To: vehicle design
Subject: Kick-off, survey AUV

Our marine research group needs a torpedo-shaped autonomous underwater vehicle for its own seabed experiments. It swims a preset route, images the bed with side-scan sonar, and surfaces for radio and a satellite fix. We will build ten a year and change instruments between trials. The payload bay must therefore open with hand tools, without unloading the other bays.

**Handling.** Our cradles and slings fit a 324 mm hull. Limits are 3.3 m long, 500 mm wide over the fins, 1.0 m high and 260 kg on the davit.

**Duty.** Sea water to 200 m, sealed to IP68, 10 hours at 3 knots. Shore charging is 48 V. Stopped at the surface, the satellite antenna must stand at least 100 mm clear of the water.

**Knocks.** A 900 N tow line at the nose, a 200 N hand on a fin tip, and 300 N sideways on the top of anything tall.

**Recovery.** After a leak, a dead supply or an over-deep dive it must come up by itself. Nothing in that system may act on deck.

**Given instruments**
- Side-scan arrays, one a side, 472 x 38 x 12 mm, each on a 14 mm sealed stem, looking 20° below the horizontal.
- An acoustic modem with a 100 mm head on an M24 x 1.5 stem.
- A Doppler log, 146 mm over its flange, looking down.

**Cost.** Hull, mechanisms and their machining, without instruments and batteries: €35,000 a vehicle. Tooling: €5,000 in all.

**Shop.** A university workshop with printers, a router, welding, laser and press brake, board assembly, a mill with 762 mm of Z travel and a lathe that swings 280 mm. Outside firms offer moulding, casting, forging, extrusion, gear cutting, grinding and coating.

---

**The davit sets the length**

A submerged vehicle must weigh what it displaces. A 324 mm cylinder displaces π/4 × 0.324² × 1,025 = 84.5 kg of sea water per metre, so 260 kg is used up at about 3.1 m of plain hull, before the length limit. I settle on 2.94 m over all and 230 kg.

The alternative is a flooded fairing over separate pressure cases. The batteries need a case of about 290 mm. The flooded ring round it loses π/4 × (0.324² − 0.290²) × 1,025 = 17 kg of lift per metre, and there are two skins to make. So the hull itself is the pressure vessel.

**A thick wall that costs no weight**

At 200 m the sea presses with 1,025 × 9.81 × 200 = 2.01 MPa. A long aluminium tube buckles near 2E/(1−ν²) × (t/D)³. That is 2.3 MPa for an 8 mm wall, which leaves hardly any margin, 4.6 for 10 mm and 12.5 for 14 mm.

Ten would do for a plain tube. But metal bored out between the joints would have to return as ballast, and the vehicle already carries about 19 kg of steel plates. The 324 mm tubes are also over the lathe's swing. They stay 14 mm thick, in 6061.

**Ends and tubes that this shop can make**

Milled from solid, the nose shell needs a billet of π/4 × 0.324² × 0.284 × 2,700 = 63 kg, and the tail shell one of 76 kg. The cost aim rules that out. Both are sand castings in A356 with 14 mm walls, for which ten a year need only simple patterns. Only joints and seats are milled.

The tubes are sawn and bored standing on the mill. The battery tube is 830 mm long, more than the Z travel, so it is welded from lengths of 505 and 335 mm. A spigot centres them and backs the weld.

**Joints flush with the cradle**

A clamp band would stand proud of 324 mm. Instead, a milled ring shows 20 mm between sections and reaches 50 mm into each. Each side has two O-rings and six countersunk M8. The screws lie in a 308 mm step and the seals in a 304 mm bore. The fitted O-rings measure 306 mm, so they pass the screw holes untouched. A pin clocks each joint, and two slots take levers.

**Bays that open one at a time**

Each ring carries the tray behind it, folded from 3 mm 5052 sheet. A tube slides over its tray on acetal skids. To reach the payload, six screws free the bay's after end and six its front. The navigation bay stays closed.

The battery tray carries four 8.5 kg modules, so two 12 mm gussets hold it while its tube is off.

**Where the sonar can sit**

The arrays must look 20° down. Placed 20° below the horizontal, their stems would end at the edge of the room that the tray frames sweep, with the leads inside it. I place them 30° down on wedges that turn them up 10°. The stems then end 77 mm below the axis, under the frames' 60 mm.

The modem stands on a boss welded into the roof, and the log in a well welded into the keel.

**The mast, and what it costs**

The estimated reserve of buoyancy is 3.5 kg, or 3.4 litres. At the surface this lifts out the mast's cap (1.6 litres) and about 150 mm of its 125 mm tube. With the antenna's foot 592 mm above the axis, it clears the water by about 170 mm. A short aerial on the hull would be under water.

The price is drag: 1,220 Pa × 0.064 m² × 0.9 = 70 N, out of an estimated 100 N for the vehicle. A 60 mm tube would save some 27 N, but the service loops inside are 93 mm across. They let the head lift off before it is unplugged. The cap is clear polycarbonate, 18 mm thick, so that antenna and strobe work through it.

**Driving the propeller**

At 3 knots the drive takes an estimated 445 W and everything else 95 W. Ten hours need 5.4 kWh; four 48 V, 35 Ah modules hold 6.7.

The cast 316 propeller is 180 mm across. A larger one would be more efficient, but it would turn more slowly and ask more torque of a direct drive. This one needs about 2.7 N m at 1,300 rpm. A frameless motor rated 4.3 N m drives it directly, without a gearbox.

Sea pressure on the 20 mm shaft gives 2.01 × 314 = 630 N, and thrust adds 100 N. Two 7203 angular-contact bearings take both. Two pressure lip seals have grease between them, and a tell-tale screw shows whether water has passed the outer one.

**Turning the fins at depth**

All four fins turn ±30°, each with its own servo. At 3 knots a fin of about 0.0115 m² makes some 14 N, and with 21 mm of lever at stall this is 0.3 N m. Seals, gears and collar take an estimated 1.7 N m at 200 m. A 2.1 N m servo driving directly would have little more than 0.4 left, which is hardly any margin. Through 18 and 60 teeth it gives 7.0, leaving about 5.

The hand on a fin tip sizes the 14 mm stainless shaft. The fin's socket passes on 200 N × 115 mm = 23 N m, of which some 17 remain at the first pin hole. The drilled section there has 102 mm³, so the stress is about 170 MPa, against a yield of 205.

**Coming up by itself**

A steel weight of about 4 kg sits flush in the keel, held by an 8 mm pin. The sea pushes the pin inward with 2.01 × 50 = 101 N, so the actuator must lock itself; it is rated 300 N. A spring starts the weight on its way.

A board with its own battery pulls the pin on water at any probe, a lost supply or heartbeat, or 22 bar. Two pressure switches that close about 3 m down lie in series in the pulling current itself, so on deck neither an electrical fault ahead of them nor one of them stuck closed can drop the weight.

**Leads across the joints**

Power runs to starboard and signals to port, with a loop and a plug at each of the three joints aft of the batteries. Power plugs are M20 and signal plugs M16, so they can't be crossed. A tube's own leads lie in clips on its wall, clear of the tray.

**Order of assembly**

Bosses and wells are welded in before the tubes' ends are finished. Trays are wired on the bench. From the nose aft, ring, tray and tube go on in turn. The servo carrier, 208 mm across, passes the tail shell's 212 mm bore, so the whole drive comes out with the tail cone. The fins go on next, followed by a vacuum test, trimming in a tank, and the trim plate with its strap.

**Check against the brief**

- Hull 324 mm: met on the plain tubes; a trim plate and strap under the belly stand 5 mm proud, and cradles and slings must avoid them, the sonar bars and the other fittings.
- Length 2,942 mm of 3,300, width 436 mm of 500, height 860 mm of 1,000: met.
- Mass 230 kg of 260: met, as it displaces about 228 litres, or 234 kg, less 3.5 in reserve.
- 200 m and IP68: to be tested in a pressure chamber, after working out the stresses round the welded openings.
- 10 hours at 3 knots: to be tested, as the drag is an estimate.
- 48 V charging: open until the group says what its shore supply gives. It takes a charger for 48 V lithium batteries; 13 cells in series end at 13 × 4.2 = 54.6 V, so a plain 48 V supply wouldn't fill them.
- Antenna 100 mm clear: to be tested; about 170 mm expected if it floats upright.
- Tow of 900 N: to be tested. The M8 eye is rated 140 kg in line, but the pull comes at 45°. There it bears about 100 kg, and only in its ring's plane. As drawn the ring lies across the pull; a shim must turn it a quarter.
- 200 N on a fin tip: met in line with the shaft, at 170 MPa; to be tested at the trailing edge, where the hand also twists the shaft with 200 × 0.071 = 14 N m; both together have to be worked out first.
- 300 N on anything tall: met on the mast, where 300 × 0.472 = 142 N m at the foot puts about 680 N on the worst of six M6, which yields at 20 × 205 = 4,100 N. To be tested on the whip aerial: a stiff 9 mm rod would see about 300 MPa and bend, so the whip is a wire coil in soft polyurethane, which lies over under the hand. Bent square within 20 mm, at a radius of 12.7 mm, its skin stretches 4.5 / 12.7 = 35%, and such rubber takes over 300%. Whether it springs back fully, and whether its M8 foot stays tight at 200 m, has to be tested. The post below needs a narrower bore: on its 71 mm³ neck, 300 N × 60 mm makes 250 MPa, and tightening adds to that, against a yield of 276 for 6061-T6.
- Recovery: to be tested. Reserve and dropped weight together lift about 7 kg, so more than 7 litres of water inside sinks it. The largest leak that it can outrun from 200 m must be calculated.
- Nothing acts on deck: to be tested on each vehicle, as it rests on an arming switch being open. With a single one stuck closed, a lost supply on deck would drop 4 kg on whoever stands below, so there are two in series. Either could still block a wanted release, or stick closed unseen. Before each dive a hand pump therefore closes each in turn and lets it open again, while the release board reads its contact and nobody stands under the weight.
- Payload access: met, with twelve screws.
- Instruments: met; the arrays fit 484 x 50 mm saddles, the modem a 100 mm boss, and the log's 146 mm flange a 152 mm well.
- Ten a year, €35,000 and €5,000 of tooling: not costed, which has to be done before release. Cast ends, plain tubes, laser-cut trays and steel ballast serve them.

Some weak spots remain. The mast makes over half the drag. The centre of gravity lies only about 15 mm below the centre of buoyancy and 8 mm ahead of it, so a stopped vehicle rises some 28° nose down. Lifting the mast out takes 3.5 × 550 / 230 = 8 of those 15 mm. The trim at the surface stays open until it is worked out, also without the drop weight; ballast may have to move. The whip aerial on the hull is under water at the surface and serves only on deck.

design.py (build123d, millimetres) builds the pieces and their assembly, and ends with product, the parts list, where each made piece names the folder of its shop programs. Its other words: bodies: what moves as one, the first standing still; joins: how the copies of a body hold; joints: a tree, each at 0 in the pose drawn; after: joints that move first; holds_by: the pair that keeps a setting, or hand, or load; couples: gears, screws, belts and cables; springs: their two ends; cables: drawn only; order: each copy with the way it comes from, and how far; show: about six seconds of the product at work; comes_out: pulls right out; yearly: how many are made in a year; spec: the ratings, loads, sizes and flows of such a product; drives: what moves each axis; balances: it walks, flies, swims or balances. Part 1 of 4:

FILE: design.py
"""Survey AUV, 324 mm, in five sections: head, battery, payload, navigation and tail.

Stations are millimetres aft of the nose. Hull pieces lie along their own Z, with X to starboard and Y up.
Angles round the hull count from starboard toward the top.
"""

import math
from functools import cache

from build123d import *


# ---------------------------------------------------------------- hull and section joints
HULL_D = 324
HULL_R = HULL_D / 2
WALL = 14  # for 200 m of water; not thinned between the joints, as the tubes are over the lathe's swing
CAST_WALL = 14  # nose and tail are castings, as they are over the lathe's swing
SEAMS = (300, 1150, 1750, 2300)  # middle of each joint ring
BAND = 20  # the strip of a ring that shows between two sections
JOINT_D, SPIGOT, RING_BORE = 304, 50, 254  # H8/f7, with 4 a side to cut, so that an oval tube or a shifted core cleans up
JOINT_DEPTH = SPIGOT + 2
RING_END = BAND / 2 + SPIGOT
JOINT_ANGLES = range(0, 360, 60)
LAND_D, LAND, LAND_FIT = 308, 19, 0.15  # the screws lie in a wider step, so the O-rings pass their holes untouched
LAND_DEPTH = LAND + 0.5
SEAL_RAMP, BORE_RAMP, RAMP_BLEND = 20, 15, 6  # degrees, from that step to the sealing bore and from there to the section's own
JOINT_SCREW_AT = 12  # from a section's end
JOINT_SCREW = (8, 25)
JOINT_GROOVES = (38, 48.7)  # from the ring's middle
CLOCK_PIN, CLOCK_AT, CLOCK_ANGLE, CLOCK_SEAT = (6, 16), 15, 30, 9  # finds a notch in the section before the O-rings grip
NOTCH_W, NOTCH_MOUTH = CLOCK_PIN[0] + 0.2, 9
PRY_D, PRY_T, PRY_DEEP = 20, 4, 7  # slots at top and keel of each seam, for two levers
SINK = 0.4  # countersunk heads lie this far under the curved skin
FIT = 0.08  # play of a sealed spigot
DOWEL_PRESS = 0.02  # a pressed dowel's hole is reamed so much under size
LEAD_IN = 1.2  # width of the 30 degree chamfers that O-rings pass
BATTERY_TUBE, PAYLOAD_TUBE, NAV_TUBE = ((a + BAND / 2, b - BAND / 2) for a, b in zip(SEAMS, SEAMS[1:]))
TOP_SIDE, PORT_SIDE, KEEL = 90, 180, 270

# O-rings as bore and cord, and the width and depth of the groove for each cord
JOINT_RING, CONE_RING, NOSE_RING, CAP_RING, MAST_RING = (290, 5.3), (200, 3.55), (150, 3.55), (147.5, 3.55), (92.5, 3.55)  # stretched 2 to 3 %
CARTRIDGE_RING, NECK_RING, FIN_RING, LATCH_RING, STEM_RING = (56, 3.55), (112, 2.65), (13.2, 2.65), (5, 1.8), (11, 1.8)
INNER_NECK_RING, MAST_PLUG_RING = (100, 2.65), NECK_RING
GROOVE = {5.3: (7.2, 4.3), 3.55: (4.8, 2.85), 2.65: (3.2, 2.2), 1.8: (2.5, 1.4)}
RING_BITE = 0.5  # a spigot's O-ring is squeezed 18 %, and is drawn this far into the bore that it presses on
SMALL_PORT, LARGE_PORT = (12, (15, 1.8)), (24, (27, 1.8))  # fine thread, and the O-ring in the seat round it
PORT_PITCH = 1.5

# ---------------------------------------------------------------- head
NOSE_LENGTH, NOSE_ROOT_R = 200, 80  # a quarter ellipse from this radius
NOSE_END = SEAMS[0] - BAND / 2
NOSE_CAP_D, NOSE_CAP_T = 200, 6
NOSE_BORE, NOSE_SPIGOT, NOSE_FRAME = 160, 24, 38
NOSE_GROOVES = (13, 21)
NOSE_SCREW, NOSE_SCREW_R = (6, 16), 89
JACK_ANGLES = (TOP_SIDE, KEEL)  # two threads in the cap's rim, through which M6 screws push it off
EYE_X, EYE_R, EYE_LEAN, EYE_SEAT = 16, 109, 45, 21
TRIM_D, TRIM_T, TRIM_COUNT, TRIM_SCREW, TRIM_SCREW_R = 156, 10, 1, (8, 20), 45  # discs on the cap trim the hull
STRAP_X, STRAP_W, STRAP_T, BUCKLE_ANGLE = 805, 5, 1, 215
KEEL_LENGTH, KEEL_T, KEEL_ARC = 58, 4, 36
# The battery tube is welded from two lengths, as a whole one can't stand under the mill's spindle; the seam lies under the strap
GIRTH_X, GIRTH_D, GIRTH_L, GIRTH_FIT, GIRTH_BEVEL = STRAP_X, 314, 10, 0.2, 2

# ---------------------------------------------------------------- payload section
MODEM_X, MODEM_D, MODEM_BASE, MODEM_TOP, MODEM_NUB = 1285, 100, 176, 237, (14, 3)
MODEM_BOSS_FOOT, MODEM_BOSS_FLOOR, MODEM_BOSS_BORE = 138, 14, 76
BEACON_X, BEACON_D, BEACON_SEAT, BEACON_TOP = 1673, 56, 159, 216
WELD_GAP, WELD_ROOT = 0.3, 2  # the wells' openings are bevelled down to this root face
RELEASE_PORTS = {"Second arming switch": 1520, "Arming switch": 1560, "Pressure switch": 1600}  # to starboard
SONAR_X, SONAR_L, SONAR_W = 1484, 484, 50
SONAR_AT, SONAR_AIM = 30, 20  # degrees under the horizontal: where it lies, where it looks
SONAR_WEDGE = SONAR_AT - SONAR_AIM
SADDLE_T, SADDLE_HOLE = 9, 16  # at its middle, where the array's stem passes
SADDLE_SCREW, SADDLE_SCREW_X, SADDLE_SCREW_SEAT = (4, 10), (-170, -70, 70, 170), 5  # under the array; they leave 5 of the tube's wall, well clear of its joints
ARRAY_L, ARRAY_W, ARRAY_T = 472, 38, 12
ARRAY_SCREW, ARRAY_SCREW_X, ARRAY_SCREW_SEAT = (5, 12), 224, 4.5  # end in the saddle
STEM_D, STEM_L, STEM_MOUTH, STEM_GROOVES = 14, 26, 18, (12.5, 16.5)  # the array's sealed cable stem

# Drop weight and its latch, heights from the hull's axis
WEIGHT_X, WEIGHT_D, WEIGHT_TOP, WEIGHT_STEM_D, WEIGHT_STEM_TOP = 1400, 117, -112, 20, -73
WEIGHT_WELL_D, WEIGHT_WELL_BORE, WEIGHT_FLOOR, WEIGHT_DECK = 136, 120, -108, -96
DOME_D, DOME_TOP, DOME_BORE, DOME_FLAT = 100, -63, 21, 40
DOME_CEILING = WEIGHT_STEM_TOP + 0.5  # pushed home, the weight's hole is in line with the pin
WEIGHT_KEY, WEIGHT_KEY_X, WEIGHT_KEY_SEAT, WEIGHT_KEY_HOLE = (6, 20), -35, 8, (7, 10)
SPRING_D, SPRING_WIRE, SPRING_SEAT_D, SPRING_SEAT, SPRING_FREE = 29, 2, 31, -96, 40
LATCH_Z, LATCH_D, LATCH_TIP, LATCH_END, LATCH_STROKE, LATCH_GROOVES = -83, 8, -2, 48, 14, (13, 17)
LATCH_STUD, LATCH_RELIEF, LATCH_SEAT, LATCH_MOUTH = (5, 7), (1.2, 1.6), LATCH_D - 0.06, 9.6
ACTUATOR, ACTUATOR_FLANGE, ACTUATOR_PILOT, ROD_D = (90, 36, 20), (5, 56, 22), (16, 3), 10
LATCH_SCREWS, LATCH_SCREW = (-23, 23), (4, 12)

# ---------------------------------------------------------------- navigation section
MAST_X, MAST_D, MAST_WALL, MAST_FOOT_D = 2092, 125, 5, 154
MAST_SEAT, MAST_FOOT_TOP, MAST_TUBE_TOP, HEAD_Z, MAST_TOP = 170, 190, 562, 568, 642
MAST_BOSS_FOOT, MAST_SPIGOT_D, MAST_SPIGOT, MAST_BORE, MAST_GROOVES = 126, 100, 22, 80, (6, 13.5)
MAST_SOCKET_D, MAST_SOCKET, MAST_LEAD_IN, GLUE_LINE = 119, 33, 0.8, 0.1  # both ends of the tube are bored, H8
MAST_PLUG_D, MAST_PLUG, MAST_PLUG_GROOVES = MAST_SOCKET_D - 2 * GLUE_LINE, MAST_SOCKET - 1, (20, 25.5)  # the glue holds, two O-rings behind it seal
MAST_DECK_T, MAST_VENT_D, MAST_VENT_R = 8, 16, 28  # open to the hull, so the vacuum test takes in the mast, and a leak runs down to a probe
MAST_SCREW, MAST_SCREW_R, MAST_SCREW_SEAT, MAST_SCALLOP_W = (6, 20), 70, 10, 13
NECK_RECESS, NECK_T, NECK_SKIRT, NECK_SCREW, NECK_SCREW_R = 2, 16, 104, (5, 30), 45  # the head unscrews from the tube
NECK_TOP = HEAD_Z + NECK_RECESS
CAP_D, CAP_EDGE = 176, 44
CAP_WALL = 18  # for 20 bar
HEAD_D, HEAD_T, HEAD_FIT, HEAD_SCREW, HEAD_SCREW_AT = 160, 24, 0.2, (4, 16), 6
HEAD_SEAL_D, HEAD_LAND, HEAD_GROOVES, HEAD_RIM, HEAD_DECK_T = 156, 9.5, (14.5, 22), 30, 10  # stepped like the hull's joints
HEAD_HOLE, STROBE_HOLE, STROBE_HOLE_R = 16, 10, 34
GNSS_D, GNSS_H, GNSS_SCREW, GNSS_SCREW_R = 56, 24, (4, 16), 19
STROBE_D, STROBE_BORE, STROBE_SCREW_R = 136, 82, 55
AERIAL_X, AERIAL_D, AERIAL_POST_TOP, WHIP_D, WHIP_KNOB, WHIP_TOP = 1981, 22, 208, 9, 12, 286
WHIP_THREAD, WHIP_FOOT_D, AERIAL_BORE = (8, 10), 19, 6.8
WHIP_PORT = (WHIP_THREAD[0], STEM_RING)
PORT_SEAT, PORT_SEAT_D, PORT_STEM = 161, 29, 18
PORT_ANGLE = 45  # the row of service ports lies to starboard, aft of where the sling goes
PORTS = {"Depth sensor": 1970, "Hull switch": 2010, "Vent valve": 2050, "Data port": 2090, "Charge port": 2130}
ANODE_X = {"Nose shell": 215, "Navigation tube": 2176, "Tail shell": 2440}  # on bare seats, in line with the ports
ANODE_D, ANODE_T, ANODE_SCREW = 28, 9.5, (5, 16)
LOG_X, LOG_WELL_D, LOG_WELL_BORE = 2076, 170, 152
LOG_FLOOR, LOG_DECK, LOG_NECK_D, LOG_GROOVES = -112, -90, 64, (4.5, 12)
LOG_D, LOG_FLANGE, LOG_FACE, LOG_SCREW, LOG_SCREW_R = 118, (146, 8), 30, (5, 16), 66

# ---------------------------------------------------------------- trays and electrics
FRAME_D, FRAME_T, FRAME_H, FRAME_BAR, FRAME_OPEN = 290, 8, 120, -30, 180
FRAME_SCREWS = [(y, z) for y in (-129, 129) for z in (-47, 47)]
FRAME_DOWELS, FRAME_DOWEL = [(-137, 0), (137, 0)], (8, 20)
FRAME_DOWEL_SEAT, DOWEL_FUNNEL = FRAME_DOWEL[0] - DOWEL_PRESS, 14  # the funnel in the next ring lifts a tray that lies on the tube's wall
FRAME_SCREW, FRAME_GAP = (6, 18), 1.5
TRUNK_Y, TRUNK_Z, TRUNK_THREAD, POWER_THREAD = 110, 15, 16, 20  # the power plugs are the larger, so the trunks can't be crossed
BRIDGE_W, BRIDGE_FOOT, BRIDGE_TOP, HARNESS_Y = 140, 56, 86, (-60, -20, 20, 60)  # the aft frame carries the sockets for its tube's leads
HARNESS_Z = (BRIDGE_FOOT + BRIDGE_TOP) / 2
SKID_D, SKID_T, SKID_EDGE, SKID_SCREW = 20, 8, 2, (5, 16)  # stand proud of the aft frame, so that only plastic meets the bores
TAB_SCREWS, TAB_SCREW, TAB_W = [(-60, -48), (60, -48)], (6, 10), 170
BALLAST_D, BALLAST_COUNT, BALLAST_SCREWS, BALLAST_SCREW = RING_BORE - 2, 6, [(-100, -46), (100, -46)], (8, 70)  # plates in the last ring
KEEL_BALLAST, KEEL_BALLAST_X, KEEL_BALLAST_COUNT = (310, 130), 720, 3  # plates under the battery tray
KEEL_STUDS, KEEL_STUD, KEEL_HOLE = [(x, y) for x in (-120, 0, 120) for y in (-40, 40)], (6, 45), 7
GUSSET_L, GUSSET_T, GUSSET_FOOT, GUSSET_TOP_L = 200, 12, -80, 25  # two carry the battery tray while its tube is off
GUSSET_STUDS, GUSSET_STUD, GUSSET_SCREWS, GUSSET_SCREW = [(x, -68) for x in (40, 110, 180)], (6, 25), (-22, 48), (6, 20)
SHEET, BEND_R, TRAY_INSET = 3, 3, 12
DECK, BATTERY_DECK = -27, -92
FRONT_FRAMES = [seam + RING_END for seam in SEAMS]
AFT_FRAMES = [seam - RING_END - FRAME_GAP - FRAME_T for seam in SEAMS[1:]]
# first and last station, width, height of the deck, of the side flanges' edges and of the tabs' edges
TRAYS = {
    "Battery tray": (FRONT_FRAMES[0] + FRAME_T, AFT_FRAMES[0], 210, BATTERY_DECK, -55, -36),
    "Payload tray": (FRONT_FRAMES[1] + FRAME_T, AFT_FRAMES[1], 230, DECK, -55, -59),
    "Navigation tray": (FRONT_FRAMES[2] + FRAME_T, AFT_FRAMES[2], 230, DECK, -55, -59),
    "Tail tray": (FRONT_FRAMES[3] + FRAME_T, 2516, 230, DECK, -55, -59),
}
# length, width, height, screw size, and where the sockets stand on the lid
UNITS = {
    "Battery module": (140, 196, 160, 6, [(-40, 55), (40, 55), (0, -60)]),
    "Main fuse": (30, 84, 36, 4, [(0, 10), (0, -10), (0, 30), (0, -30)]),
    "Contactor": (58, 76, 62, 4, [(14, 22), (-14, 22), (0, -22)]),
    "Charge diode": (60, 46, 24, 4, [(16, 0), (-16, 0)]),
    "Converter": (110, 56, 30, 4, [(-38, 0), (38, 0)]),
    "Sonar transceiver": (170, 124, 56, 4, [(60, -42), (60, 42), (-60, 42), (-60, -42)]),
    "Payload computer": (120, 110, 72, 4, [(-42, 42), (-42, -14), (-42, 14), (-42, -42)]),
    "Ethernet switch": (96, 56, 28, 4, [(-36, 0), (-18, 0), (18, 0), (36, 0), (0, 0)]),
    "Reserve pack": (160, 42, 32, 4, [(-60, 0)]),
    "Inertial unit": (130, 120, 76, 5, [(-44, -38)]),
    "Radio and GNSS": (110, 70, 34, 4, [(-38, -16), (-38, 16), (38, 16), (38, -16)]),
    "Motor drive": (110, 76, 38, 4, [(-38, 20), (-38, -20), (38, 20), (38, -20)]),
}
UNIT_INSET, PLUG_D, PLUG_H = 9, 14, 20
UNIT_SCREW = {4: 10, 5: 16, 6: 12}  # length for each size
# tray, station, and offset to starboard
STOWED = {
    "Battery module": [("Battery tray", 452 + 143 * k, 0) for k in range(4)],
    "Main fuse": [("Battery tray", 974, 52)],
    "Contactor": [("Battery tray", 1032, 52)],
    "Converter": [("Payload tray", 1300, 70), ("Navigation tray", 1900, 70), ("Tail tray", 2448, -5)],
    "Sonar transceiver": [("Payload tray", 1450, 0)],
    "Payload computer": [("Payload tray", 1604, 0)],
    "Ethernet switch": [("Payload tray", 1300, -70)],
    "Reserve pack": [("Payload tray", 1460, 85)],
    "Radio and GNSS": [("Navigation tray", 2030, 60)],
    "Charge diode": [("Navigation tray", 2030, -50)],
    "Motor drive": [("Tail tray", 2448, 66)],
}
INS_X, INS_PLATE, INS_PLATE_SCREWS, INS_PLATE_SCREW = 2155, (136, 170, 8), [(x, y) for x in (-50, 50) for y in (-74, 74)], (5, 10)
INS_DOWELS, INS_DOWEL = [(0, -42), (0, 42)], (5, 12)
INS_HOLE_D, INS_HOLE_DEEP, INS_SLOT_L = INS_DOWEL[0] + 0.05, 6, 7  # the unit's hole centres it on the first dowel, and its slot clocks it on the second
BOARD_T, BOARD_INSET, BOARD_SCREW, STANDOFF_D, STANDOFF_H = 1.6, 5, (3, 6), 4.2, 10
BOARDS = {"Power board": (104, 90), "Release board": (120, 76), "Autopilot board": (120, 90), "Fin board": (110, 62)}
BOARD_PLACES = {"Power board": ("Battery tray", 1011, -47), "Release board": ("Payload tray", 1300, 0), "Autopilot board": ("Navigation tray", 1915, -45), "Fin board": ("Tail tray", 2448, -72)}
PROBE, PROBE_R, PROBE_SCREWS = (44, 17), 137, [(-17, 0), (17, 0)]
LOG_PLUG_X, LOG_PLUG_Z = -12, -78
# where each plug stands on its board
BOARD_PLUGS = {
    "Power board": {"battery": (-30, 36), "precharge": (0, 36), "hotel": (30, 36), "coil": (42, 14), "signal": (26, -37)},
    "Release board": {"pack": (-38, 30), "supply": (-16, 30), "actuator": (20, 31), "switches": (40, 31), "trunk": (-34, -31), "probes": (14, -31)},
    "Autopilot board": {"supply": (-40, 37), "switch": (-20, 37), "depth": (0, 37), "strobe": (20, 37), "radio": (40, 37), "log": (48, 0), "inertial": (40, -37), "trunk": (-5, -37)},
    "Fin board": {"supply": (-38, 23), "servo 1": (-20, 23), "servo 2": (-2, 23), "servo 3": (16, 23), "servo 4": (34, 23), "drive": (30, -23), "trunk": (-5, -23)},
    "Strobe board": {"supply": (57, 0)},
    "Leak probe": {"signal": (0, 4)},
}
# A tube's own leads lie in clips that are bonded to its wall, outside the room that its tray sweeps
CLIP_R, CLIP_EYE, CLIP_WALL, CLIP_W, CLIP_PAD = 130, 14, 1.5, 8, (14, 18, 2)
SONAR_LANE, SONAR_CLIPS = 35, (1535, 1590, 1645)
# tube, angle, and the clips' stations
LANES = {
    "modem": ("Payload tube", TOP_SIDE, (1360, 1455, 1550, 1640)),
    "switches": ("Payload tube", PORT_ANGLE, (1584, 1640)),
    "sonar 1": ("Payload tube", -SONAR_LANE, SONAR_CLIPS),
    "sonar 2": ("Payload tube", PORT_SIDE + SONAR_LANE, SONAR_CLIPS),
    "latch": ("Payload tube", KEEL, (1610, 1645)),
    "ports": ("Navigation tube", PORT_ANGLE, (2034, 2116, 2168, 2200)),
    "whip": ("Navigation tube", PORT_SIDE - PORT_ANGLE, (2030, 2115, 2200)),
    "mast": ("Navigation tube", TOP_SIDE, (2200,)),
    "log": ("Navigation tube", KEEL, (2215,)),
}

# ---------------------------------------------------------------- tail
TAIL_START, TAPER_X, TAPER_R, TAPER_ANGLE = SEAMS[3] + BAND / 2, 2484, 500, 24
CONE_X, CONE_END, CARTRIDGE_END = 2650, 2862, 2888
TAPER_END = TAPER_X + TAPER_R * math.sin(math.radians(TAPER_ANGLE))
CONE_SPIGOT_D, CONE_SPIGOT, CONE_GROOVES = 212, 30, (-21, -12.5)
CONE_SCREW, CONE_SCREWS, CONE_SCREW_R, CONE_SCREW_SEAT, CONE_SCREW_START, SCALLOP_W = (6, 25), 8, 118, 14, 22.5, 12
CONE_DOWEL, CONE_DOWEL_SEAT = (6, 32), 10  # to starboard among the screws; finds its hole before the O-rings grip
CONE_FRONT = CONE_X - CONE_SPIGOT
CONE_BORES = [(184, 2700), (164, 2718), (152, 2742), (120, 2788)]  # diameter and station of each floor; the sector pins drive out into the last
CONE_WALL_BORE, CARTRIDGE_X, CARTRIDGE_D = 34, 2800, 64
CARTRIDGE_GROOVES, CARTRIDGE_SCREW, CARTRIDGE_SCREW_R = (2833, 2843), (5, 20), 26

FIN_X, FIN_TIP, FIN_CHORD, FIN_TRAIL, FIN_SWEEP = 2720, 218, 80, 71, 19.4
FIN_THICK, FIN_EDGE, FIN_GAP = 0.15, 0.015, 2.2  # thickness and trailing edge as shares of the chord
FIN_RANGE, FIN_STOP = 30, 32
FINS = {"starboard elevator": 0, "upper rudder": TOP_SIDE, "port elevator": PORT_SIDE, "lower rudder": KEEL}
AXIS_Z = FIN_TIP
# Fin drive, radii from the hull's axis
FIN_SEAT, FIN_FOOT, FIN_SOCKET_D, FIN_SOCKET, FIN_PINS, FIN_PIN = 103, (-10, 20), 13, 42, (115, 135), (4, 16)
GLAND_SEAT, GLAND_SEAT_D, GLAND_HEAD_D, GLAND_TOP, GLAND_NOSE, GLAND_THREAD_END = 95, 37, 35, 99, 73.5, 78
GLAND_BORE, GLAND_GROOVES, GLAND_KEY_R = 14.3, (81.6, 87.6), 14
BUSH_D, BUSH_L, BUSH_FLANGE = 18, 6, (21, 1.5)
FIN_SHAFT_D, FIN_SHAFT_END, FIN_COLLAR_D, THRUST_WASHER = 14, 49, 20, (12.1, 20, 0.5)
SECTOR_BORE, FIN_RAMP = 12, (71.5, 74)  # the slim end, with its cross hole, passes the O-rings untouched
MODULE, LEADER_TEETH, SECTOR_TEETH, SECTOR_KEPT, BACKLASH = 1.25, 18, 60, 13, 0.08
GEAR_FOOT, GEAR_TOP, SECTOR_HUB_D, SECTOR_HUB_END, SECTOR_TAIL_R = 63, 71, 24, 50, 20
SECTOR_PIN, SECTOR_PIN_AT, STOP_PIN, STOP_PIN_X = (5, 24), 56, (5, 20), 16
CENTRES = MODULE * (LEADER_TEETH + SECTOR_TEETH) / 2
RATIO = SECTOR_TEETH / LEADER_TEETH
SERVO_X, SERVO_FOOT, SERVO_W, SERVO_H, SERVO_NOSE, SERVO_HEX = FIN_X - CENTRES, 20, 33, 40, 14, 10
SERVO_SCREWS, SERVO_SCREW, SERVO_PLUG = [(y, r) for y in (-10, 10) for r in (30, 52)], (4, 12), (-26, 50)

# Carrier and propulsion motor, stations
CARRIER_D, CARRIER_X, CARRIER_PILOT, CARRIER_HOLE = 208, 2608, 3, 26
CARRIER_SCREW, CARRIER_SCREW_R, CARRIER_WINDOW, CARRIER_WINDOW_MOUTH, CARRIER_WINDOW_R = (5, 20), 97.5, 10, 11.5, 85
MOTOR_X, MOTOR_D, MOTOR_FLANGE_D, MOTOR_FLANGE_T, MOTOR_FRONT = 2610, 134, 156, 8, 2545
MOTOR_SCREW, MOTOR_SCREW_R, COVER_SCREW, COVER_SCREW_R, COVER_T = (5, 16), 72, (4, 16), 62.3, 8
STATOR_D, STATOR_BORE, STATOR_L, STATOR_X, STATOR_RIM, WINDING_H = 115, 87, 25, 2585, 2.8, 6.5
ROTOR_D, ROTOR_BORE, ROTOR_L = 85.8, 72, 29
MOTOR_BEARING, MOTOR_BEARINGS, MOTOR_LIP_D = (20, 42, 12), (2533, 2595), 36
COVER_FRONT, COVER_END, LEAD_R, LEAD_ANGLES = 2527, MOTOR_FRONT + 3, 46, (70, 110)  # phases and Hall sensors leave over the tail tray
PRELOAD = (35, 41.6, 0.5, 2)  # wave washer ahead of the front bearing: bore, outside, sheet, and height as fitted from 4
CIRCLIP, CIRCLIP_GROOVE = (1.2, 3, 4.4), (23.9, 1.3)  # DIN 471 25: thickness, width and lugs
MOTOR_SHAFT_D, MOTOR_SHAFT_SLIM, COUPLING_BORE = 25, 17, 14
MOTOR_JOURNAL, ROTOR_SEAT = MOTOR_BEARING[0] + 0.01, MOTOR_SHAFT_D + 0.04  # k5 and r6
COUPLING_X, COUPLING_D, COUPLING_HUB, COUPLING_GAP = 2721, 40, 25, 16
KEY, ROTOR_KEY = (5, 5, 16), (8, 7, 20)
HUB_SCREW, HUB_WASHER = (4, 8), (4.3, 16, 1.2)  # hold the after hub, which a driver reaches only from ahead

# Propeller shaft, stations
SHAFT_BEARING, SHAFT_BEARINGS = (17, 40, 12), (CARTRIDGE_X, 2848)
SHAFT_JOURNAL = SHAFT_BEARING[0] + 0.01  # k5
LOCK_NUT, SHAFT_THREAD_X, NUT_RELIEF = (28, 5), 2789, 1.5
SHAFT_COLLAR, SHIM = (23, 3), (34, 39.8, 0.5)  # the shim is peeled until the outer rings are nipped 0.03
SEAL, OUTER_SEAL, SEAL_X, GREASE_ROOM, SEAL_SPACER = (20, 35, 7), (20, 40, 7), 2867, 2, 3  # the spacer lies on the step between their bores, so neither seal loads the other
SEAL_STEP = SEAL_X + SEAL[2] + GREASE_ROOM
SHAFT_HOLE = SEAL[0] + 0.5  # in the wall and in the spacer, which back the seals right up to their heels
TELL_TALE, TELL_TALE_SEAT, TELL_TALE_SEAT_D, TELL_TALE_HOLE = (4, 6), 32, 10, 2  # to starboard: water in the grease shows that the outer seal has gone
SEAL_LEAD = (17.5, 3)  # DIN 3760; the shaft comes from ahead, the way that the lips lean
PROP_X, PROP_D, PROP_PITCH, PROP_HUB_D, PROP_HUB_L, PROP_BLADES, PROP_TURN = 2889, 180, 140, 46, 26, 3, 82  # a straight hub leaves the wax die
BLADE = [(20, 8, 10), (29, 13, 8.4), (39, 20, 6.6), (50, 26, 5.1), (62, 27, 4), (73, 24, 3.1), (82, 17, 2.4), (87.5, 10, 2), (PROP_D / 2, 3.5, 1.7)]  # radius, half width, thickness
BLADE_EDGE, BLADE_FILLET = 1.4, 1.5
SPINNER_L, SPINNER_TIP_D, SPINNER_SCREW, SPINNER_SEAT, LOCK_WASHER = 16, 22, (5, 16), 6, (5.4, 9, 1.8)

# ---------------------------------------------------------------- ISO metric screws
PITCH = {3: 0.5, 4: 0.7, 5: 0.8, 6: 1, 8: 1.25}
CLEAR = {3: 3.4, 4: 4.5, 5: 5.5, 6: 6.6, 8: 9}
CORE = {3: 2.5, 4: 3.3, 5: 4.2, 6: 5, 8: 6.8}
CAP_HEAD = {3: (5.5, 2.5), 4: (7, 3), 5: (8.5, 4), 6: (10, 5), 8: (13, 6)}  # diameter, key
COUNTERBORE = {4: 8, 5: 10, 6: 11}
SUNK_HEAD = 2.24  # ISO 10642, in diameters

UP = (Align.CENTER, Align.CENTER, Align.MIN)
DOWN = (Align.CENTER, Align.CENTER, Align.MAX)
FLIP = Rot(180, 0, 0)
TAN30 = math.tan(math.radians(30))


# ================================================================ places and common features
def station(x):
    """A hull piece's frame at that station."""
    return Location(Plane((x, 0, AXIS_Z), x_dir=(0, 1, 0), z_dir=(1, 0, 0)))


def spoke(z, angle, r=0):
    """In a hull piece: Z points outward at that angle, X aft."""
    way = Vector(math.cos(math.radians(angle)), math.sin(math.radians(angle)), 0)
    return Location(Plane(way * r + Vector(0, 0, z), x_dir=(0, 0, 1), z_dir=way))


def radial(x, angle, r=0):
    return station(0) * spoke(x, angle, r)


def aboard(x, y=0, z=0):
    return Pos(x, y, AXIS_Z + z)


def bolt_circle(r, count, z=0, start=0):
    return [Rot(0, 0, start + 360 * k / count) * Pos(r, 0, z) for k in range(count)]


def corners(length, width, inset):
    return [(a * (length / 2 - inset), b * (width / 2 - inset)) for a in (-1, 1) for b in (-1, 1)]


def skin_r(x):
    """The tail's radius at a station."""
    on_arc = min(x, TAPER_END) - TAPER_X
    return HULL_R - TAPER_R + math.sqrt(TAPER_R ** 2 - on_arc ** 2) - max(x - TAPER_END, 0) * math.tan(math.radians(TAPER_ANGLE))


def half(*points):
    """A half section of (radius, height) corners, to revolve about Z."""
    with BuildSketch(Plane.XZ) as section:
        with BuildLine():
            Polyline(*points, close=True)
        make_face()
    return section.sketch


def sleeve(bore, d, z0, z1, edge=0.0):
    """The half section of a plain ring with its edges broken."""
    a, b = bore / 2, d / 2
    if not edge:
        return half((a, z0), (b, z0), (b, z1), (a, z1))
    return half((a + edge * bool(a), z0), (b - edge, z0), (b, z0 + edge), (b, z1 - edge), (b - edge, z1), (a + edge * bool(a), z1), *[(a, z1 - edge), (a, z0 + edge)] * bool(a))


def groove_root(d, ring):
    return d - 2 * GROOVE[ring[1]][1]


def ring_grooves(d, ring, starts):
    """Cuts O-ring grooves in a spigot that goes into a bore d."""
    for z in starts:
        revolve(sleeve(groove_root(d, ring), d + 1, z, z + GROOVE[ring[1]][0]), Axis.Z, mode=Mode.SUBTRACT)


def in_grooves(ring, starts):
    return [Pos(0, 0, z + GROOVE[ring[1]][0] / 2) for z in starts]


def holes(places, d, depth, above=0):
    """Cuts round holes down from each place."""
    with Locations(*[at * Pos(0, 0, above) for at in places]):
        Cylinder(d / 2, depth + above, align=DOWN, mode=Mode.SUBTRACT)


def tap_depths(d, engaged):
    """Depth of the thread and of the core hole for a screw that goes in so far."""
    return round(engaged + 1.6 * PITCH[d], 1), round(engaged + 3.3 * PITCH[d], 1)


def tapped(places, d, engaged, above=0):
    thread, drilled = tap_depths(d, engaged)
    holes(places, d, thread, above)
    holes(places, CORE[d], drilled)


def countersunk(places, d, depth, above=0):
    """Holes for ISO 10642 screws whose heads end at the places."""
    holes(places, CLEAR[d], depth)
    head = SUNK_HEAD * d / 2
    with Locations(*[at * Pos(0, 0, above) for at in places]):
        Cone(d / 2, head + above, head + above - d / 2, align=DOWN, mode=Mode.SUBTRACT)


def funnels(places, d, mouth, above=0):
    """Opens holes d to a 90 degree mouth at the places."""
    with Locations(*[at * Pos(0, 0, above) for at in places]):
        Cone(d / 2 - 0.5, mouth / 2 + above, (mouth - d) / 2 + above + 0.5, align=DOWN, mode=Mode.SUBTRACT)


def port_seat(places, port, seat_d, depth, above):
    """A spot face with an O-ring groove round a fine thread."""
    thread, (bore, cord) = port
    width, deep = GROOVE[cord]
    holes(places, seat_d, 0, above)
    holes(places, thread, depth)
    for at in places:
        add(at * Solid.revolve(sleeve(bore, bore + 2 * width, -deep, 1).face(), 360, Axis.Z), mode=Mode.SUBTRACT)


def pry_slots(r, z):
    """Places for the slots in a face of outer radius r."""
    return [Rot(0, 0, a) * Pos(r - PRY_DEEP + PRY_D / 2, 0, z) for a in (TOP_SIDE, KEEL)]


def ramp(step, degrees):
    """Length of a cone that makes that step in diameter."""
    return step / 2 / math.tan(math.radians(degrees))


def in_seat(port):
    return Pos(0, 0, -GROOVE[port[1][1]][1] / 2)


def key_depths(key):
    """DIN 6885: depth in the shaft, and in the hub."""
    return {5: (3, 2.3), 8: (4, 3.3)}[key[0]]


def key_seat(d, key, z):
    """Mills a keyway in a shaft's +X side."""
    with BuildSketch(spoke(z, 0, d / 2 - key_depths(key)[0])) as way:
        SlotOverall(key[2], key[0])
    extrude(way.sketch, amount=key[1], mode=Mode.SUBTRACT)


def keyed_bore(d, key, z0, z1):
    holes([Pos(0, 0, z1)], d, z1 - z0)
    with Locations((0, 0, z0)):
        Box(d / 2 + key_depths(key)[1], key[0], z1 - z0, align=(Align.MIN, Align.CENTER, Align.MIN), mode=Mode.SUBTRACT)


def hull_outside():
    """All that lies outside the hull, for a piece that stands upright on the hull's axis."""
    with BuildPart() as outside:
        Box(HULL_D, 2 * HULL_D, 2 * HULL_D)
        Cylinder(HULL_R, HULL_D, rotation=(0, 90, 0), mode=Mode.SUBTRACT)
    return outside.part


# ================================================================ hull
RING_SCREW_IN = JOINT_SCREW[1] + SINK - (HULL_D - LAND_D) / 2  # how far a joint screw goes into the ring
RING_GROOVES = [z for at in JOINT_GROOVES for z in (at, -at - GROOVE[JOINT_RING[1]][0])]
RING_SCREW_Z = (-BAND / 2 - JOINT_SCREW_AT, BAND / 2 + JOINT_SCREW_AT)
RING_LAND = (LAND_D - LAND_FIT) / 2
CLOCK_SEATS = [spoke(way * (BAND / 2 + CLOCK_AT), CLOCK_ANGLE, RING_LAND) for way in (-1, 1)]
RING_DOWEL_HOLE = (FRAME_DOWEL[0] + 0.2, 14)
PROBE_SCREW = (3, 8)
PROBE_HOLES = [(x, y - PROBE_R) for x, y in PROBE_SCREWS]


def joint_end(z, way):
    """Bores a section's end for the ring, notches it and countersinks its screws; way points into the section."""
    land, r, inner = LAND_D / 2, JOINT_D / 2, HULL_R - CAST_WALL
    seal, end = LAND_DEPTH + ramp(LAND_D - JOINT_D, SEAL_RAMP), JOINT_DEPTH + ramp(JOINT_D - 2 * inner, BORE_RAMP)
    bore = [(0, 0), (land + LEAD_IN, 0), (land, LEAD_IN / TAN30), (land, LAND_DEPTH), (r, seal), (r, JOINT_DEPTH), (inner, end), (0, end)]
    with BuildSketch(Plane.XZ) as section:
        with BuildLine():
            Polyline(*[(a, z + way * deep) for a, deep in bore], close=True)
        make_face()
        fillet([v for v in section.vertices() if round(abs(v.Y - z), 3) in (LAND_DEPTH, JOINT_DEPTH)], RAMP_BLEND)
    revolve(section.sketch, Axis.Z, mode=Mode.SUBTRACT)
    side = [(0, NOTCH_MOUTH / 2), ((NOTCH_MOUTH - NOTCH_W) / 2, NOTCH_W / 2), (LAND, NOTCH_W / 2)]
    with BuildSketch(spoke(z, CLOCK_ANGLE, HULL_R)) as notch:
        with BuildLine():
            Polyline(*[(way * x, y) for x, y in side], *[(way * x, -y) for x, y in side[::-1]], close=True)
        make_face()
    extrude(notch.sketch, amount=WALL, both=True, mode=Mode.SUBTRACT)
    countersunk([spoke(z + way * JOINT_SCREW_AT, a, HULL_R - SINK) for a in JOINT_ANGLES], JOINT_SCREW[0], WALL + 1, above=1)


def bevel_foot(d):
    """Height and half axes of the ellipse from which a well's 45 degree bevel rises, so that its root face is even all round."""
    r, root = (d + WELD_GAP) / 2, HULL_R - WALL + WELD_ROOT
    flank = math.sqrt(root ** 2 - r ** 2)
    return flank - WELD_ROOT, r - WELD_ROOT - (root - flank), r - WELD_ROOT


def well_opening(x, d):
    """An opening in the keel. The weld that fills its bevel and is dressed flush isn't drawn"""
    height, along, across = bevel_foot(d)
    holes([spoke(x, KEEL, HULL_R)], d + WELD_GAP, HULL_R / 2)
    with BuildSketch(spoke(x, KEEL, height)) as foot:
        Ellipse(along, across)
    extrude(foot.sketch, amount=HULL_R + 1 - height, taper=-45, mode=Mode.SUBTRACT)


ANODE_SEATS = {name: spoke(x, PORT_ANGLE, PORT_SEAT) for name, x in ANODE_X.items()}


def anode_seat(name):
    holes([ANODE_SEATS[name]], PORT_SEAT_D, 0, above=3)
    tapped([ANODE_SEATS[name]], ANODE_SCREW[0], ANODE_SCREW[1] - ANODE_T)


def plain_tube(span):
    """A hull tube whose Z counts in stations."""
    revolve(sleeve(HULL_D - 2 * WALL, HULL_D, *span), Axis.Z)
    joint_end(span[0], 1)
    joint_end(span[1], -1)


def make_joint_ring():
    r, lead = (JOINT_D - FIT) / 2, LEAD_IN / TAN30
    side = [(HULL_R, BAND / 2), (RING_LAND, BAND / 2), (RING_LAND, BAND / 2 + LAND), (r, BAND / 2 + LAND), (r, RING_END - lead), (r - LEAD_IN, RING_END), (RING_BORE / 2, RING_END)]
    with BuildPart() as ring:
        revolve(half(*side, *[(a, -z) for a, z in side[::-1]]), Axis.Z)
        ring_grooves(JOINT_D, JOINT_RING, RING_GROOVES)
        tapped([spoke(z, a, RING_LAND) for z in RING_SCREW_Z for a in JOINT_ANGLES], JOINT_SCREW[0], RING_SCREW_IN)
        holes(CLOCK_SEATS, CLOCK_PIN[0] - DOWEL_PRESS, CLOCK_SEAT)
        holes(pry_slots(HULL_R, BAND / 2) + pry_slots(HULL_R, PRY_T - BAND / 2), PRY_D, PRY_T)
        tapped([Pos(x, y, RING_END) for x, y in FRAME_SCREWS], FRAME_SCREW[0], FRAME_SCREW[1] - FRAME_T)
        tapped([Pos(x, y, RING_END) for x, y in PROBE_HOLES], PROBE_SCREW[0], PROBE_SCREW[1] - BOARD_T)
        dowels = [Pos(x, y, -RING_END) * FLIP for x, y in FRAME_DOWELS]
        holes(dowels, *RING_DOWEL_HOLE)
        funnels(dowels, RING_DOWEL_HOLE[0], DOWEL_FUNNEL)
    return ring.part


EYE_AT = Pos(0, EYE_R, EYE_X) * Rot(-90 - EYE_LEAN, 0, 0)
EYE_THREAD = (8, 13)


def nose_section(inset, front, end):
    """The half section within the nose's skin, or within a surface that lies inset under it."""
    with BuildSketch(Plane.XZ) as section:
        with Locations((NOSE_ROOT_R, NOSE_LENGTH)):
            Ellipse(HULL_R - NOSE_ROOT_R - inset, NOSE_LENGTH - inset)
        Rectangle(NOSE_ROOT_R, NOSE_LENGTH, align=Align.MIN)
        with Locations((0, NOSE_LENGTH)):
            Rectangle(HULL_R - inset, end - NOSE_LENGTH, align=Align.MIN)
        with Locations((0, front)):
            Rectangle(HULL_D, end - front, align=Align.MIN, mode=Mode.INTERSECT)
    return section.sketch


def nose_room(end):
    with BuildPart() as room:
        revolve(nose_section(CAST_WALL, NOSE_FRAME, end), Axis.Z)
        fillet(room.faces().sort_by(Axis.Z)[0].edges(), 10)
    return room.part


def make_nose_shell():
    r = NOSE_BORE / 2
    with BuildPart() as nose:
        revolve(nose_section(0, NOSE_CAP_T, NOSE_END), Axis.Z)
        add(nose_room(NOSE_END), mode=Mode.SUBTRACT)
        revolve(half((0, NOSE_CAP_T), (r + LEAD_IN, NOSE_CAP_T), (r, NOSE_CAP_T + LEAD_IN / TAN30), (r, NOSE_FRAME), (0, NOSE_FRAME)), Axis.Z, mode=Mode.SUBTRACT)
        joint_end(NOSE_END, -1)
        tapped([at * FLIP for at in bolt_circle(NOSE_SCREW_R, 6, NOSE_CAP_T)], NOSE_SCREW[0], NOSE_SCREW[1] - NOSE_CAP_T)
        holes([EYE_AT], EYE_SEAT, 0, above=5)
        tapped([EYE_AT], *EYE_THREAD)
        anode_seat("Nose shell")
    return nose.part


NOSE_CAP_END = NOSE_CAP_T + NOSE_SPIGOT
TRIM_SCREW_IN = TRIM_SCREW[1] - TRIM_COUNT * TRIM_T


def make_nose_cap():
    r = (NOSE_BORE - FIT) / 2
    with BuildPart() as cap:
        revolve(half((0, 0), (NOSE_CAP_D / 2, 0), (NOSE_CAP_D / 2, NOSE_CAP_T), (r, NOSE_CAP_T), (r, NOSE_CAP_END - LEAD_IN / TAN30), (r - LEAD_IN, NOSE_CAP_END), (0, NOSE_CAP_END)), Axis.Z)
        fillet(cap.faces().sort_by(Axis.Z)[0].edges(), 3)
        ring_grooves(NOSE_BORE, NOSE_RING, NOSE_GROOVES)
        countersunk([at * FLIP for at in bolt_circle(NOSE_SCREW_R, 6)], NOSE_SCREW[0], NOSE_CAP_T)
        holes([Rot(0, 0, a) * Pos(NOSE_SCREW_R, 0, NOSE_CAP_T) for a in JACK_ANGLES], NOSE_SCREW[0], NOSE_CAP_T)
        tapped(bolt_circle(TRIM_SCREW_R, 2, NOSE_CAP_END), TRIM_SCREW[0], TRIM_SCREW_IN)
    return cap.part


def make_trim_weight():
    with BuildPart() as weight:
        Cylinder(TRIM_D / 2, TRIM_T, align=UP)
        holes(bolt_circle(TRIM_SCREW_R, 2, TRIM_T), TRIM_T, TRIM_T)
    return weight.part


def make_keel_plate():
    with BuildPart() as plate:
        revolve(sleeve(HULL_D, HULL_D + 2 * KEEL_T, -KEEL_LENGTH / 2, KEEL_LENGTH / 2), Axis.Z, KEEL_ARC)
    return plate.part


def make_battery_tube():
    """The forward length; its spigot centres the after one and backs the weld."""
    front, end, inner, r = BATTERY_TUBE[0], GIRTH_X + GIRTH_L, HULL_R - WALL, (GIRTH_D - GIRTH_FIT) / 2
    with BuildPart() as tube:
        revolve(half((inner, front), (HULL_R, front), (HULL_R, GIRTH_X - GIRTH_BEVEL), (HULL_R - GIRTH_BEVEL, GIRTH_X), (r, GIRTH_X), (r, end - 1), (r - 1, end), (inner, end)), Axis.Z)
        joint_end(front, 1)
    return tube.part


def make_battery_tube_aft():
    aft, floor, inner, r = BATTERY_TUBE[1], GIRTH_X + GIRTH_L + GIRTH_FIT, HULL_R - WALL, GIRTH_D / 2
    with BuildPart() as tube:
        revolve(half((inner, aft), (HULL_R, aft), (HULL_R, GIRTH_X + GIRTH_BEVEL), (HULL_R - GIRTH_BEVEL, GIRTH_X), (r, GIRTH_X), (r, floor), (inner, floor)), Axis.Z)
        joint_end(aft, -1)
    return tube.part


# Frames on the saddles' faces, in the payload tube
SONAR_SEATS = [spoke(SONAR_X, -SONAR_AT, HULL_R + SADDLE_T) * Rot(SONAR_WEDGE, 0, 0), spoke(SONAR_X, PORT_SIDE + SONAR_AT, HULL_R + SADDLE_T) * Rot(0, 0, 180) * Rot(SONAR_WEDGE, 0, 0)]
ARRAY_SCREWS = [Pos(x, 0, 0) for x in (-ARRAY_SCREW_X, ARRAY_SCREW_X)]
SADDLE_DEEP = SADDLE_T / math.cos(math.radians(SONAR_WEDGE))
SADDLE_SCREWS = [Pos(x, 0, 0) for x in SADDLE_SCREW_X]
SADDLE_SCREW_IN = SADDLE_SCREW[1] + SADDLE_SCREW_SEAT - SADDLE_DEEP
RELEASE_SEATS = [spoke(x, PORT_ANGLE, PORT_SEAT) for x in RELEASE_PORTS.values()]


def make_payload_tube():
    with BuildPart() as tube:
        plain_tube(PAYLOAD_TUBE)
        holes([spoke(MODEM_X, TOP_SIDE, HULL_R)], MODEM_D + WELD_GAP, HULL_R / 2)
        well_opening(WEIGHT_X, WEIGHT_WELL_D)
        port_seat(RELEASE_SEATS, SMALL_PORT, PORT_SEAT_D, WALL, above=3)
        port_seat([spoke(BEACON_X, TOP_SIDE, BEACON_SEAT)], LARGE_PORT, BEACON_D + 1, WALL, above=5)
        holes(SONAR_SEATS, STEM_D, STEM_L + 4)
        funnels([seat * Pos(0, 0, -SADDLE_DEEP) for seat in SONAR_SEATS], STEM_D, STEM_MOUTH, above=3)
        tapped([seat * at * Pos(0, 0, -SADDLE_DEEP) for seat in SONAR_SEATS for at in SADDLE_SCREWS], SADDLE_SCREW[0], SADDLE_SCREW_IN, above=2)
    return tube.part


def make_sonar_saddle():
    """A wedge that turns the array to its aim; its underside fits the hull."""
    with BuildPart() as saddle:
        with BuildSketch():
            SlotOverall(SONAR_L, SONAR_W)
        extrude(amount=-3 * SADDLE_T)
        with Locations(SONAR_SEATS[0].inverse() * Pos(0, 0, SONAR_X)):
            Cylinder(HULL_R, 2 * SONAR_L, mode=Mode.SUBTRACT)
        holes([Pos()], SADDLE_HOLE, 3 * SADDLE_T)
        holes(ARRAY_SCREWS, ARRAY_SCREW[0], 3 * SADDLE_T)
        holes(SADDLE_SCREWS, COUNTERBORE[SADDLE_SCREW[0]], SADDLE_SCREW_SEAT)
        holes(SADDLE_SCREWS, CLEAR[SADDLE_SCREW[0]], 3 * SADDLE_T)
    return saddle.part


def make_modem_boss():
    with BuildPart() as boss:
        revolve(sleeve(0, MODEM_D, MODEM_BOSS_FOOT, MODEM_BASE, 1), Axis.Z)
        holes([Pos(0, 0, MODEM_BASE - MODEM_BOSS_FLOOR)], MODEM_BOSS_BORE, MODEM_BASE)
        port_seat([Pos(0, 0, MODEM_BASE)], LARGE_PORT, MODEM_BOSS_BORE, MODEM_BOSS_FLOOR, above=1)
    return boss.part

LATCH_FACE = spoke(LATCH_Z, 0, DOME_FLAT)
LATCH_SEATS = [LATCH_FACE * Pos(0, y, 0) for y in LATCH_SCREWS]
LATCH_SCREW_IN = LATCH_SCREW[1] - ACTUATOR_FLANGE[0]
PILOT_DEPTH = ACTUATOR_PILOT[1] + 0.3


def make_weight_well():
    with BuildPart() as well:
        revolve(half((WEIGHT_WELL_BORE / 2, -HULL_R), (WEIGHT_WELL_D / 2, -HULL_R), (WEIGHT_WELL_D / 2, WEIGHT_DECK), (DOME_D / 2, WEIGHT_DECK), (DOME_D / 2, DOME_TOP - 1), (DOME_D / 2 - 1, DOME_TOP), (0, DOME_TOP), (0, DOME_CEILING),
                     (DOME_BORE / 2, DOME_CEILING), (DOME_BORE / 2, SPRING_SEAT), (SPRING_SEAT_D / 2, SPRING_SEAT), (SPRING_SEAT_D / 2, WEIGHT_FLOOR), (WEIGHT_WELL_BORE / 2, WEIGHT_FLOOR)), Axis.Z)
        add(hull_outside(), mode=Mode.SUBTRACT)
        with Locations((DOME_FLAT, 0, WEIGHT_DECK)):
            Box(DOME_D, DOME_D, DOME_D, align=(Align.MIN, Align.CENTER, Align.MIN), mode=Mode.SUBTRACT)
        holes([LATCH_FACE], ACTUATOR_PILOT[0], PILOT_DEPTH)
        holes([LATCH_FACE], LATCH_D, DOME_FLAT)
        funnels([LATCH_FACE * Pos(0, 0, -PILOT_DEPTH)], LATCH_D, LATCH_MOUTH)
        tapped(LATCH_SEATS, LATCH_SCREW[0], LATCH_SCREW_IN)
        holes([Pos(WEIGHT_KEY_X, 0, WEIGHT_FLOOR) * FLIP], *WEIGHT_KEY_HOLE)
    return well.part


WEIGHT_HOLE, WEIGHT_HOLE_MOUTH = LATCH_D + 1, 11.5  # too wide for paint or rust to seize the pin
WEIGHT_HOLE_Z = LATCH_Z - (WEIGHT_HOLE - LATCH_D) / 2


def make_drop_weight():
    with BuildPart() as weight:
        revolve(half((0, -HULL_R), (WEIGHT_D / 2, -HULL_R), (WEIGHT_D / 2, WEIGHT_TOP - 1), (WEIGHT_D / 2 - 1, WEIGHT_TOP), (WEIGHT_STEM_D / 2, WEIGHT_TOP), (WEIGHT_STEM_D / 2, WEIGHT_STEM_TOP - 1), (WEIGHT_STEM_D / 2 - 1, WEIGHT_STEM_TOP), (0, WEIGHT_STEM_TOP)), Axis.Z)
        add(hull_outside(), mode=Mode.SUBTRACT)
        holes([spoke(WEIGHT_HOLE_Z, 0, WEIGHT_STEM_D / 2)], WEIGHT_HOLE, WEIGHT_STEM_D)
        funnels([spoke(WEIGHT_HOLE_Z, 0, WEIGHT_STEM_D / 2)], WEIGHT_HOLE, WEIGHT_HOLE_MOUTH)
        holes([Pos(WEIGHT_KEY_X, 0, WEIGHT_TOP)], WEIGHT_KEY[0] - DOWEL_PRESS, WEIGHT_KEY_SEAT)
    return weight.part


def make_latch_pin():
    r, stud, end = LATCH_SEAT / 2, LATCH_STUD[0] / 2, LATCH_END + LATCH_STUD[1]
    with BuildPart() as pin:
        revolve(half((0, LATCH_TIP), (r - 0.8, LATCH_TIP), (r, LATCH_TIP + 1.2), (r, LATCH_END), (stud, LATCH_END), (stud, end - 0.6), (stud - 0.6, end), (0, end)), Axis.Z)
        revolve(sleeve(LATCH_STUD[0] - LATCH_RELIEF[0], LATCH_D, LATCH_END, LATCH_END + LATCH_RELIEF[1]), Axis.Z, mode=Mode.SUBTRACT)
        ring_grooves(LATCH_D, LATCH_RING, LATCH_GROOVES)
    return pin.part


def make_ejector_spring():
    with BuildPart() as spring:
        revolve(sleeve(SPRING_D - 2 * SPRING_WIRE, SPRING_D, 0, SPRING_SEAT - WEIGHT_TOP), Axis.Z)
    return spring.part


# ================================================================ navigation section and mast
PORT_SEATS = [spoke(x, PORT_ANGLE, PORT_SEAT) for x in PORTS.values()]
AERIAL_SEAT = spoke(AERIAL_X, TOP_SIDE, PORT_SEAT)


def make_navigation_tube():
    with BuildPart() as tube:
        plain_tube(NAV_TUBE)
        holes([spoke(MAST_X, TOP_SIDE, HULL_R)], MAST_FOOT_D + WELD_GAP, HULL_R / 2)
        well_opening(LOG_X, LOG_WELL_D)
        port_seat([*PORT_SEATS, AERIAL_SEAT], SMALL_PORT, PORT_SEAT_D, WALL, above=3)
        anode_seat("Navigation tube")
    return tube.part


def make_log_well():
    r = LOG_NECK_D / 2
    with BuildPart() as well:
        revolve(half((LOG_WELL_BORE / 2, -HULL_R), (LOG_WELL_D / 2, -HULL_R), (LOG_WELL_D / 2, LOG_DECK - 2), (LOG_WELL_D / 2 - 2, LOG_DECK), (r, LOG_DECK), (r, LOG_FLOOR + LEAD_IN / TAN30), (r + LEAD_IN, LOG_FLOOR), (LOG_WELL_BORE / 2, LOG_FLOOR)), Axis.Z)
        add(hull_outside(), mode=Mode.SUBTRACT)
        tapped([at * FLIP for at in bolt_circle(LOG_SCREW_R, 4, LOG_FLOOR)], LOG_SCREW[0], LOG_SCREW[1] - LOG_FLANGE[1])
    return well.part


def make_mast_boss():
    r = MAST_SPIGOT_D / 2
    with BuildPart() as boss:
        revolve(half((r, MAST_BOSS_FOOT), (MAST_FOOT_D / 2 - 1, MAST_BOSS_FOOT), (MAST_FOOT_D / 2, MAST_BOSS_FOOT + 1), (MAST_FOOT_D / 2, MAST_SEAT), (r + LEAD_IN, MAST_SEAT), (r, MAST_SEAT - LEAD_IN / TAN30)), Axis.Z)
        tapped(bolt_circle(MAST_SCREW_R, 6, MAST_SEAT, 30), MAST_SCREW[0], MAST_SCREW[1] - MAST_SCREW_SEAT)
    return boss.part


MAST_GROOVE_Z = [MAST_SEAT - z - GROOVE[MAST_RING[1]][0] for z in MAST_GROOVES]
FOOT_GROOVE_Z = [MAST_FOOT_TOP + z for z in MAST_PLUG_GROOVES]
NECK_GROOVE_Z = [MAST_TUBE_TOP - z - GROOVE[MAST_PLUG_RING[1]][0] for z in MAST_PLUG_GROOVES]
MAST_DECK = MAST_FOOT_TOP + MAST_PLUG


def make_mast_foot():
    r, low, high = (MAST_SPIGOT_D - FIT) / 2, MAST_SEAT - MAST_SPIGOT, MAST_DECK
    with BuildPart() as foot:
        revolve(half((MAST_BORE / 2, low), (r - 1, low), (r, low + 1 / TAN30), (r, MAST_SEAT), (MAST_FOOT_D / 2, MAST_SEAT), (MAST_FOOT_D / 2, MAST_FOOT_TOP - 0.5), (MAST_FOOT_D / 2 - 0.5, MAST_FOOT_TOP),
                     (MAST_PLUG_D / 2, MAST_FOOT_TOP), (MAST_PLUG_D / 2, high - 1), (MAST_PLUG_D / 2 - 1, high), (0, high), (0, high - MAST_DECK_T), (MAST_BORE / 2, high - MAST_DECK_T)), Axis.Z)
        holes([Pos(0, 0, high)], TRUNK_THREAD, MAST_DECK_T)
        holes(bolt_circle(MAST_VENT_R, 4, high), MAST_VENT_D, MAST_DECK_T)
        ring_grooves(MAST_SPIGOT_D, MAST_RING, MAST_GROOVE_Z)
        ring_grooves(MAST_SOCKET_D, MAST_PLUG_RING, FOOT_GROOVE_Z)
        with BuildSketch(Plane.XY.offset(MAST_SEAT + MAST_SCREW_SEAT)):  # an open scallop for each screw's head
            with PolarLocations(MAST_SCREW_R + MAST_SCALLOP_W / 2, 6, 30):
                SlotCenterToCenter(MAST_SCALLOP_W, MAST_SCALLOP_W)
        extrude(amount=MAST_FOOT_TOP - MAST_SEAT, mode=Mode.SUBTRACT)
        holes(bolt_circle(MAST_SCREW_R, 6, MAST_SEAT + MAST_SCREW_SEAT, 30), CLEAR[MAST_SCREW[0]], MAST_SCREW_SEAT)
    return foot.part


def make_mast_tube():
    r = MAST_SOCKET_D / 2
    socket = [(0, 0), (r + MAST_LEAD_IN, 0), (r, MAST_LEAD_IN / TAN30), (r, MAST_SOCKET), (0, MAST_SOCKET)]
    with BuildPart() as tube:
        revolve(sleeve(MAST_D - 2 * MAST_WALL, MAST_D, MAST_FOOT_TOP, MAST_TUBE_TOP), Axis.Z)
        for z, way in ((MAST_FOOT_TOP, 1), (MAST_TUBE_TOP, -1)):
            revolve(half(*[(a, z + way * deep) for a, deep in socket]), Axis.Z, mode=Mode.SUBTRACT)
    return tube.part


NECK_SCREW_IN = NECK_SCREW[1] - (HEAD_T - NECK_RECESS)
NECK_GROOVE = GROOVE[NECK_RING[1]]


def make_mast_neck():
    """Bonded into the tube's top; the head seals on two O-rings in its face."""
    r, plug, low = MAST_D / 2, MAST_PLUG_D / 2, MAST_TUBE_TOP - MAST_PLUG
    with BuildPart() as neck:
        revolve(half((NECK_SKIRT / 2, low), (plug - 1, low), (plug, low + 1), (plug, MAST_TUBE_TOP), (r, MAST_TUBE_TOP), (r, NECK_TOP - 0.5), (r - 0.5, NECK_TOP),
                     (MAST_BORE / 2, NECK_TOP), (MAST_BORE / 2, NECK_TOP - NECK_T), (NECK_SKIRT / 2, NECK_TOP - NECK_T)), Axis.Z)
        ring_grooves(MAST_SOCKET_D, MAST_PLUG_RING, NECK_GROOVE_Z)
        for bore, _ in (NECK_RING, INNER_NECK_RING):
            revolve(sleeve(bore, bore + 2 * NECK_GROOVE[0], NECK_TOP - NECK_GROOVE[1], NECK_TOP), Axis.Z, mode=Mode.SUBTRACT)
        tapped(bolt_circle(NECK_SCREW_R, 4, NECK_TOP), NECK_SCREW[0], NECK_SCREW_IN)
    return neck.part


HEAD_SCREW_IN = HEAD_SCREW[1] - (CAP_D - HEAD_D) / 2
HEAD_ROOF, HEAD_RIM_BORE = HEAD_T - HEAD_DECK_T, CAP_D - 2 * CAP_WALL
STROBE_POST = (3, 8, 6)  # thread, height, stud


def make_mast_head():
    land, r, recess = (HEAD_D - HEAD_FIT) / 2, (HEAD_SEAL_D - HEAD_FIT) / 2, (MAST_D + HEAD_FIT) / 2
    with BuildPart() as head:
        revolve(half((HEAD_HOLE / 2, HEAD_ROOF), (MAST_BORE / 2, HEAD_ROOF), (MAST_BORE / 2, NECK_RECESS), (recess, NECK_RECESS), (recess, 0), (land, 0), (land, HEAD_LAND), (r, HEAD_LAND),
                     (r, HEAD_RIM - 1 / TAN30), (r - 1, HEAD_RIM), (HEAD_RIM_BORE / 2, HEAD_RIM), (HEAD_RIM_BORE / 2, HEAD_T), (HEAD_HOLE / 2, HEAD_T)), Axis.Z)
        ring_grooves(HEAD_SEAL_D, CAP_RING, HEAD_GROOVES)
        tapped([spoke(HEAD_SCREW_AT, a, land) for a in JOINT_ANGLES], HEAD_SCREW[0], HEAD_SCREW_IN)
        holes(bolt_circle(NECK_SCREW_R, 4, HEAD_T), CLEAR[NECK_SCREW[0]], HEAD_T)
        holes(bolt_circle(GNSS_SCREW_R, 3, HEAD_T), CLEAR[GNSS_SCREW[0]], HEAD_T)
        holes([Pos(STROBE_HOLE_R, 0, HEAD_T)], STROBE_HOLE, HEAD_T)
        tapped(bolt_circle(STROBE_SCREW_R, 4, HEAD_T, 45), STROBE_POST[0], STROBE_POST[2])
    return head.part
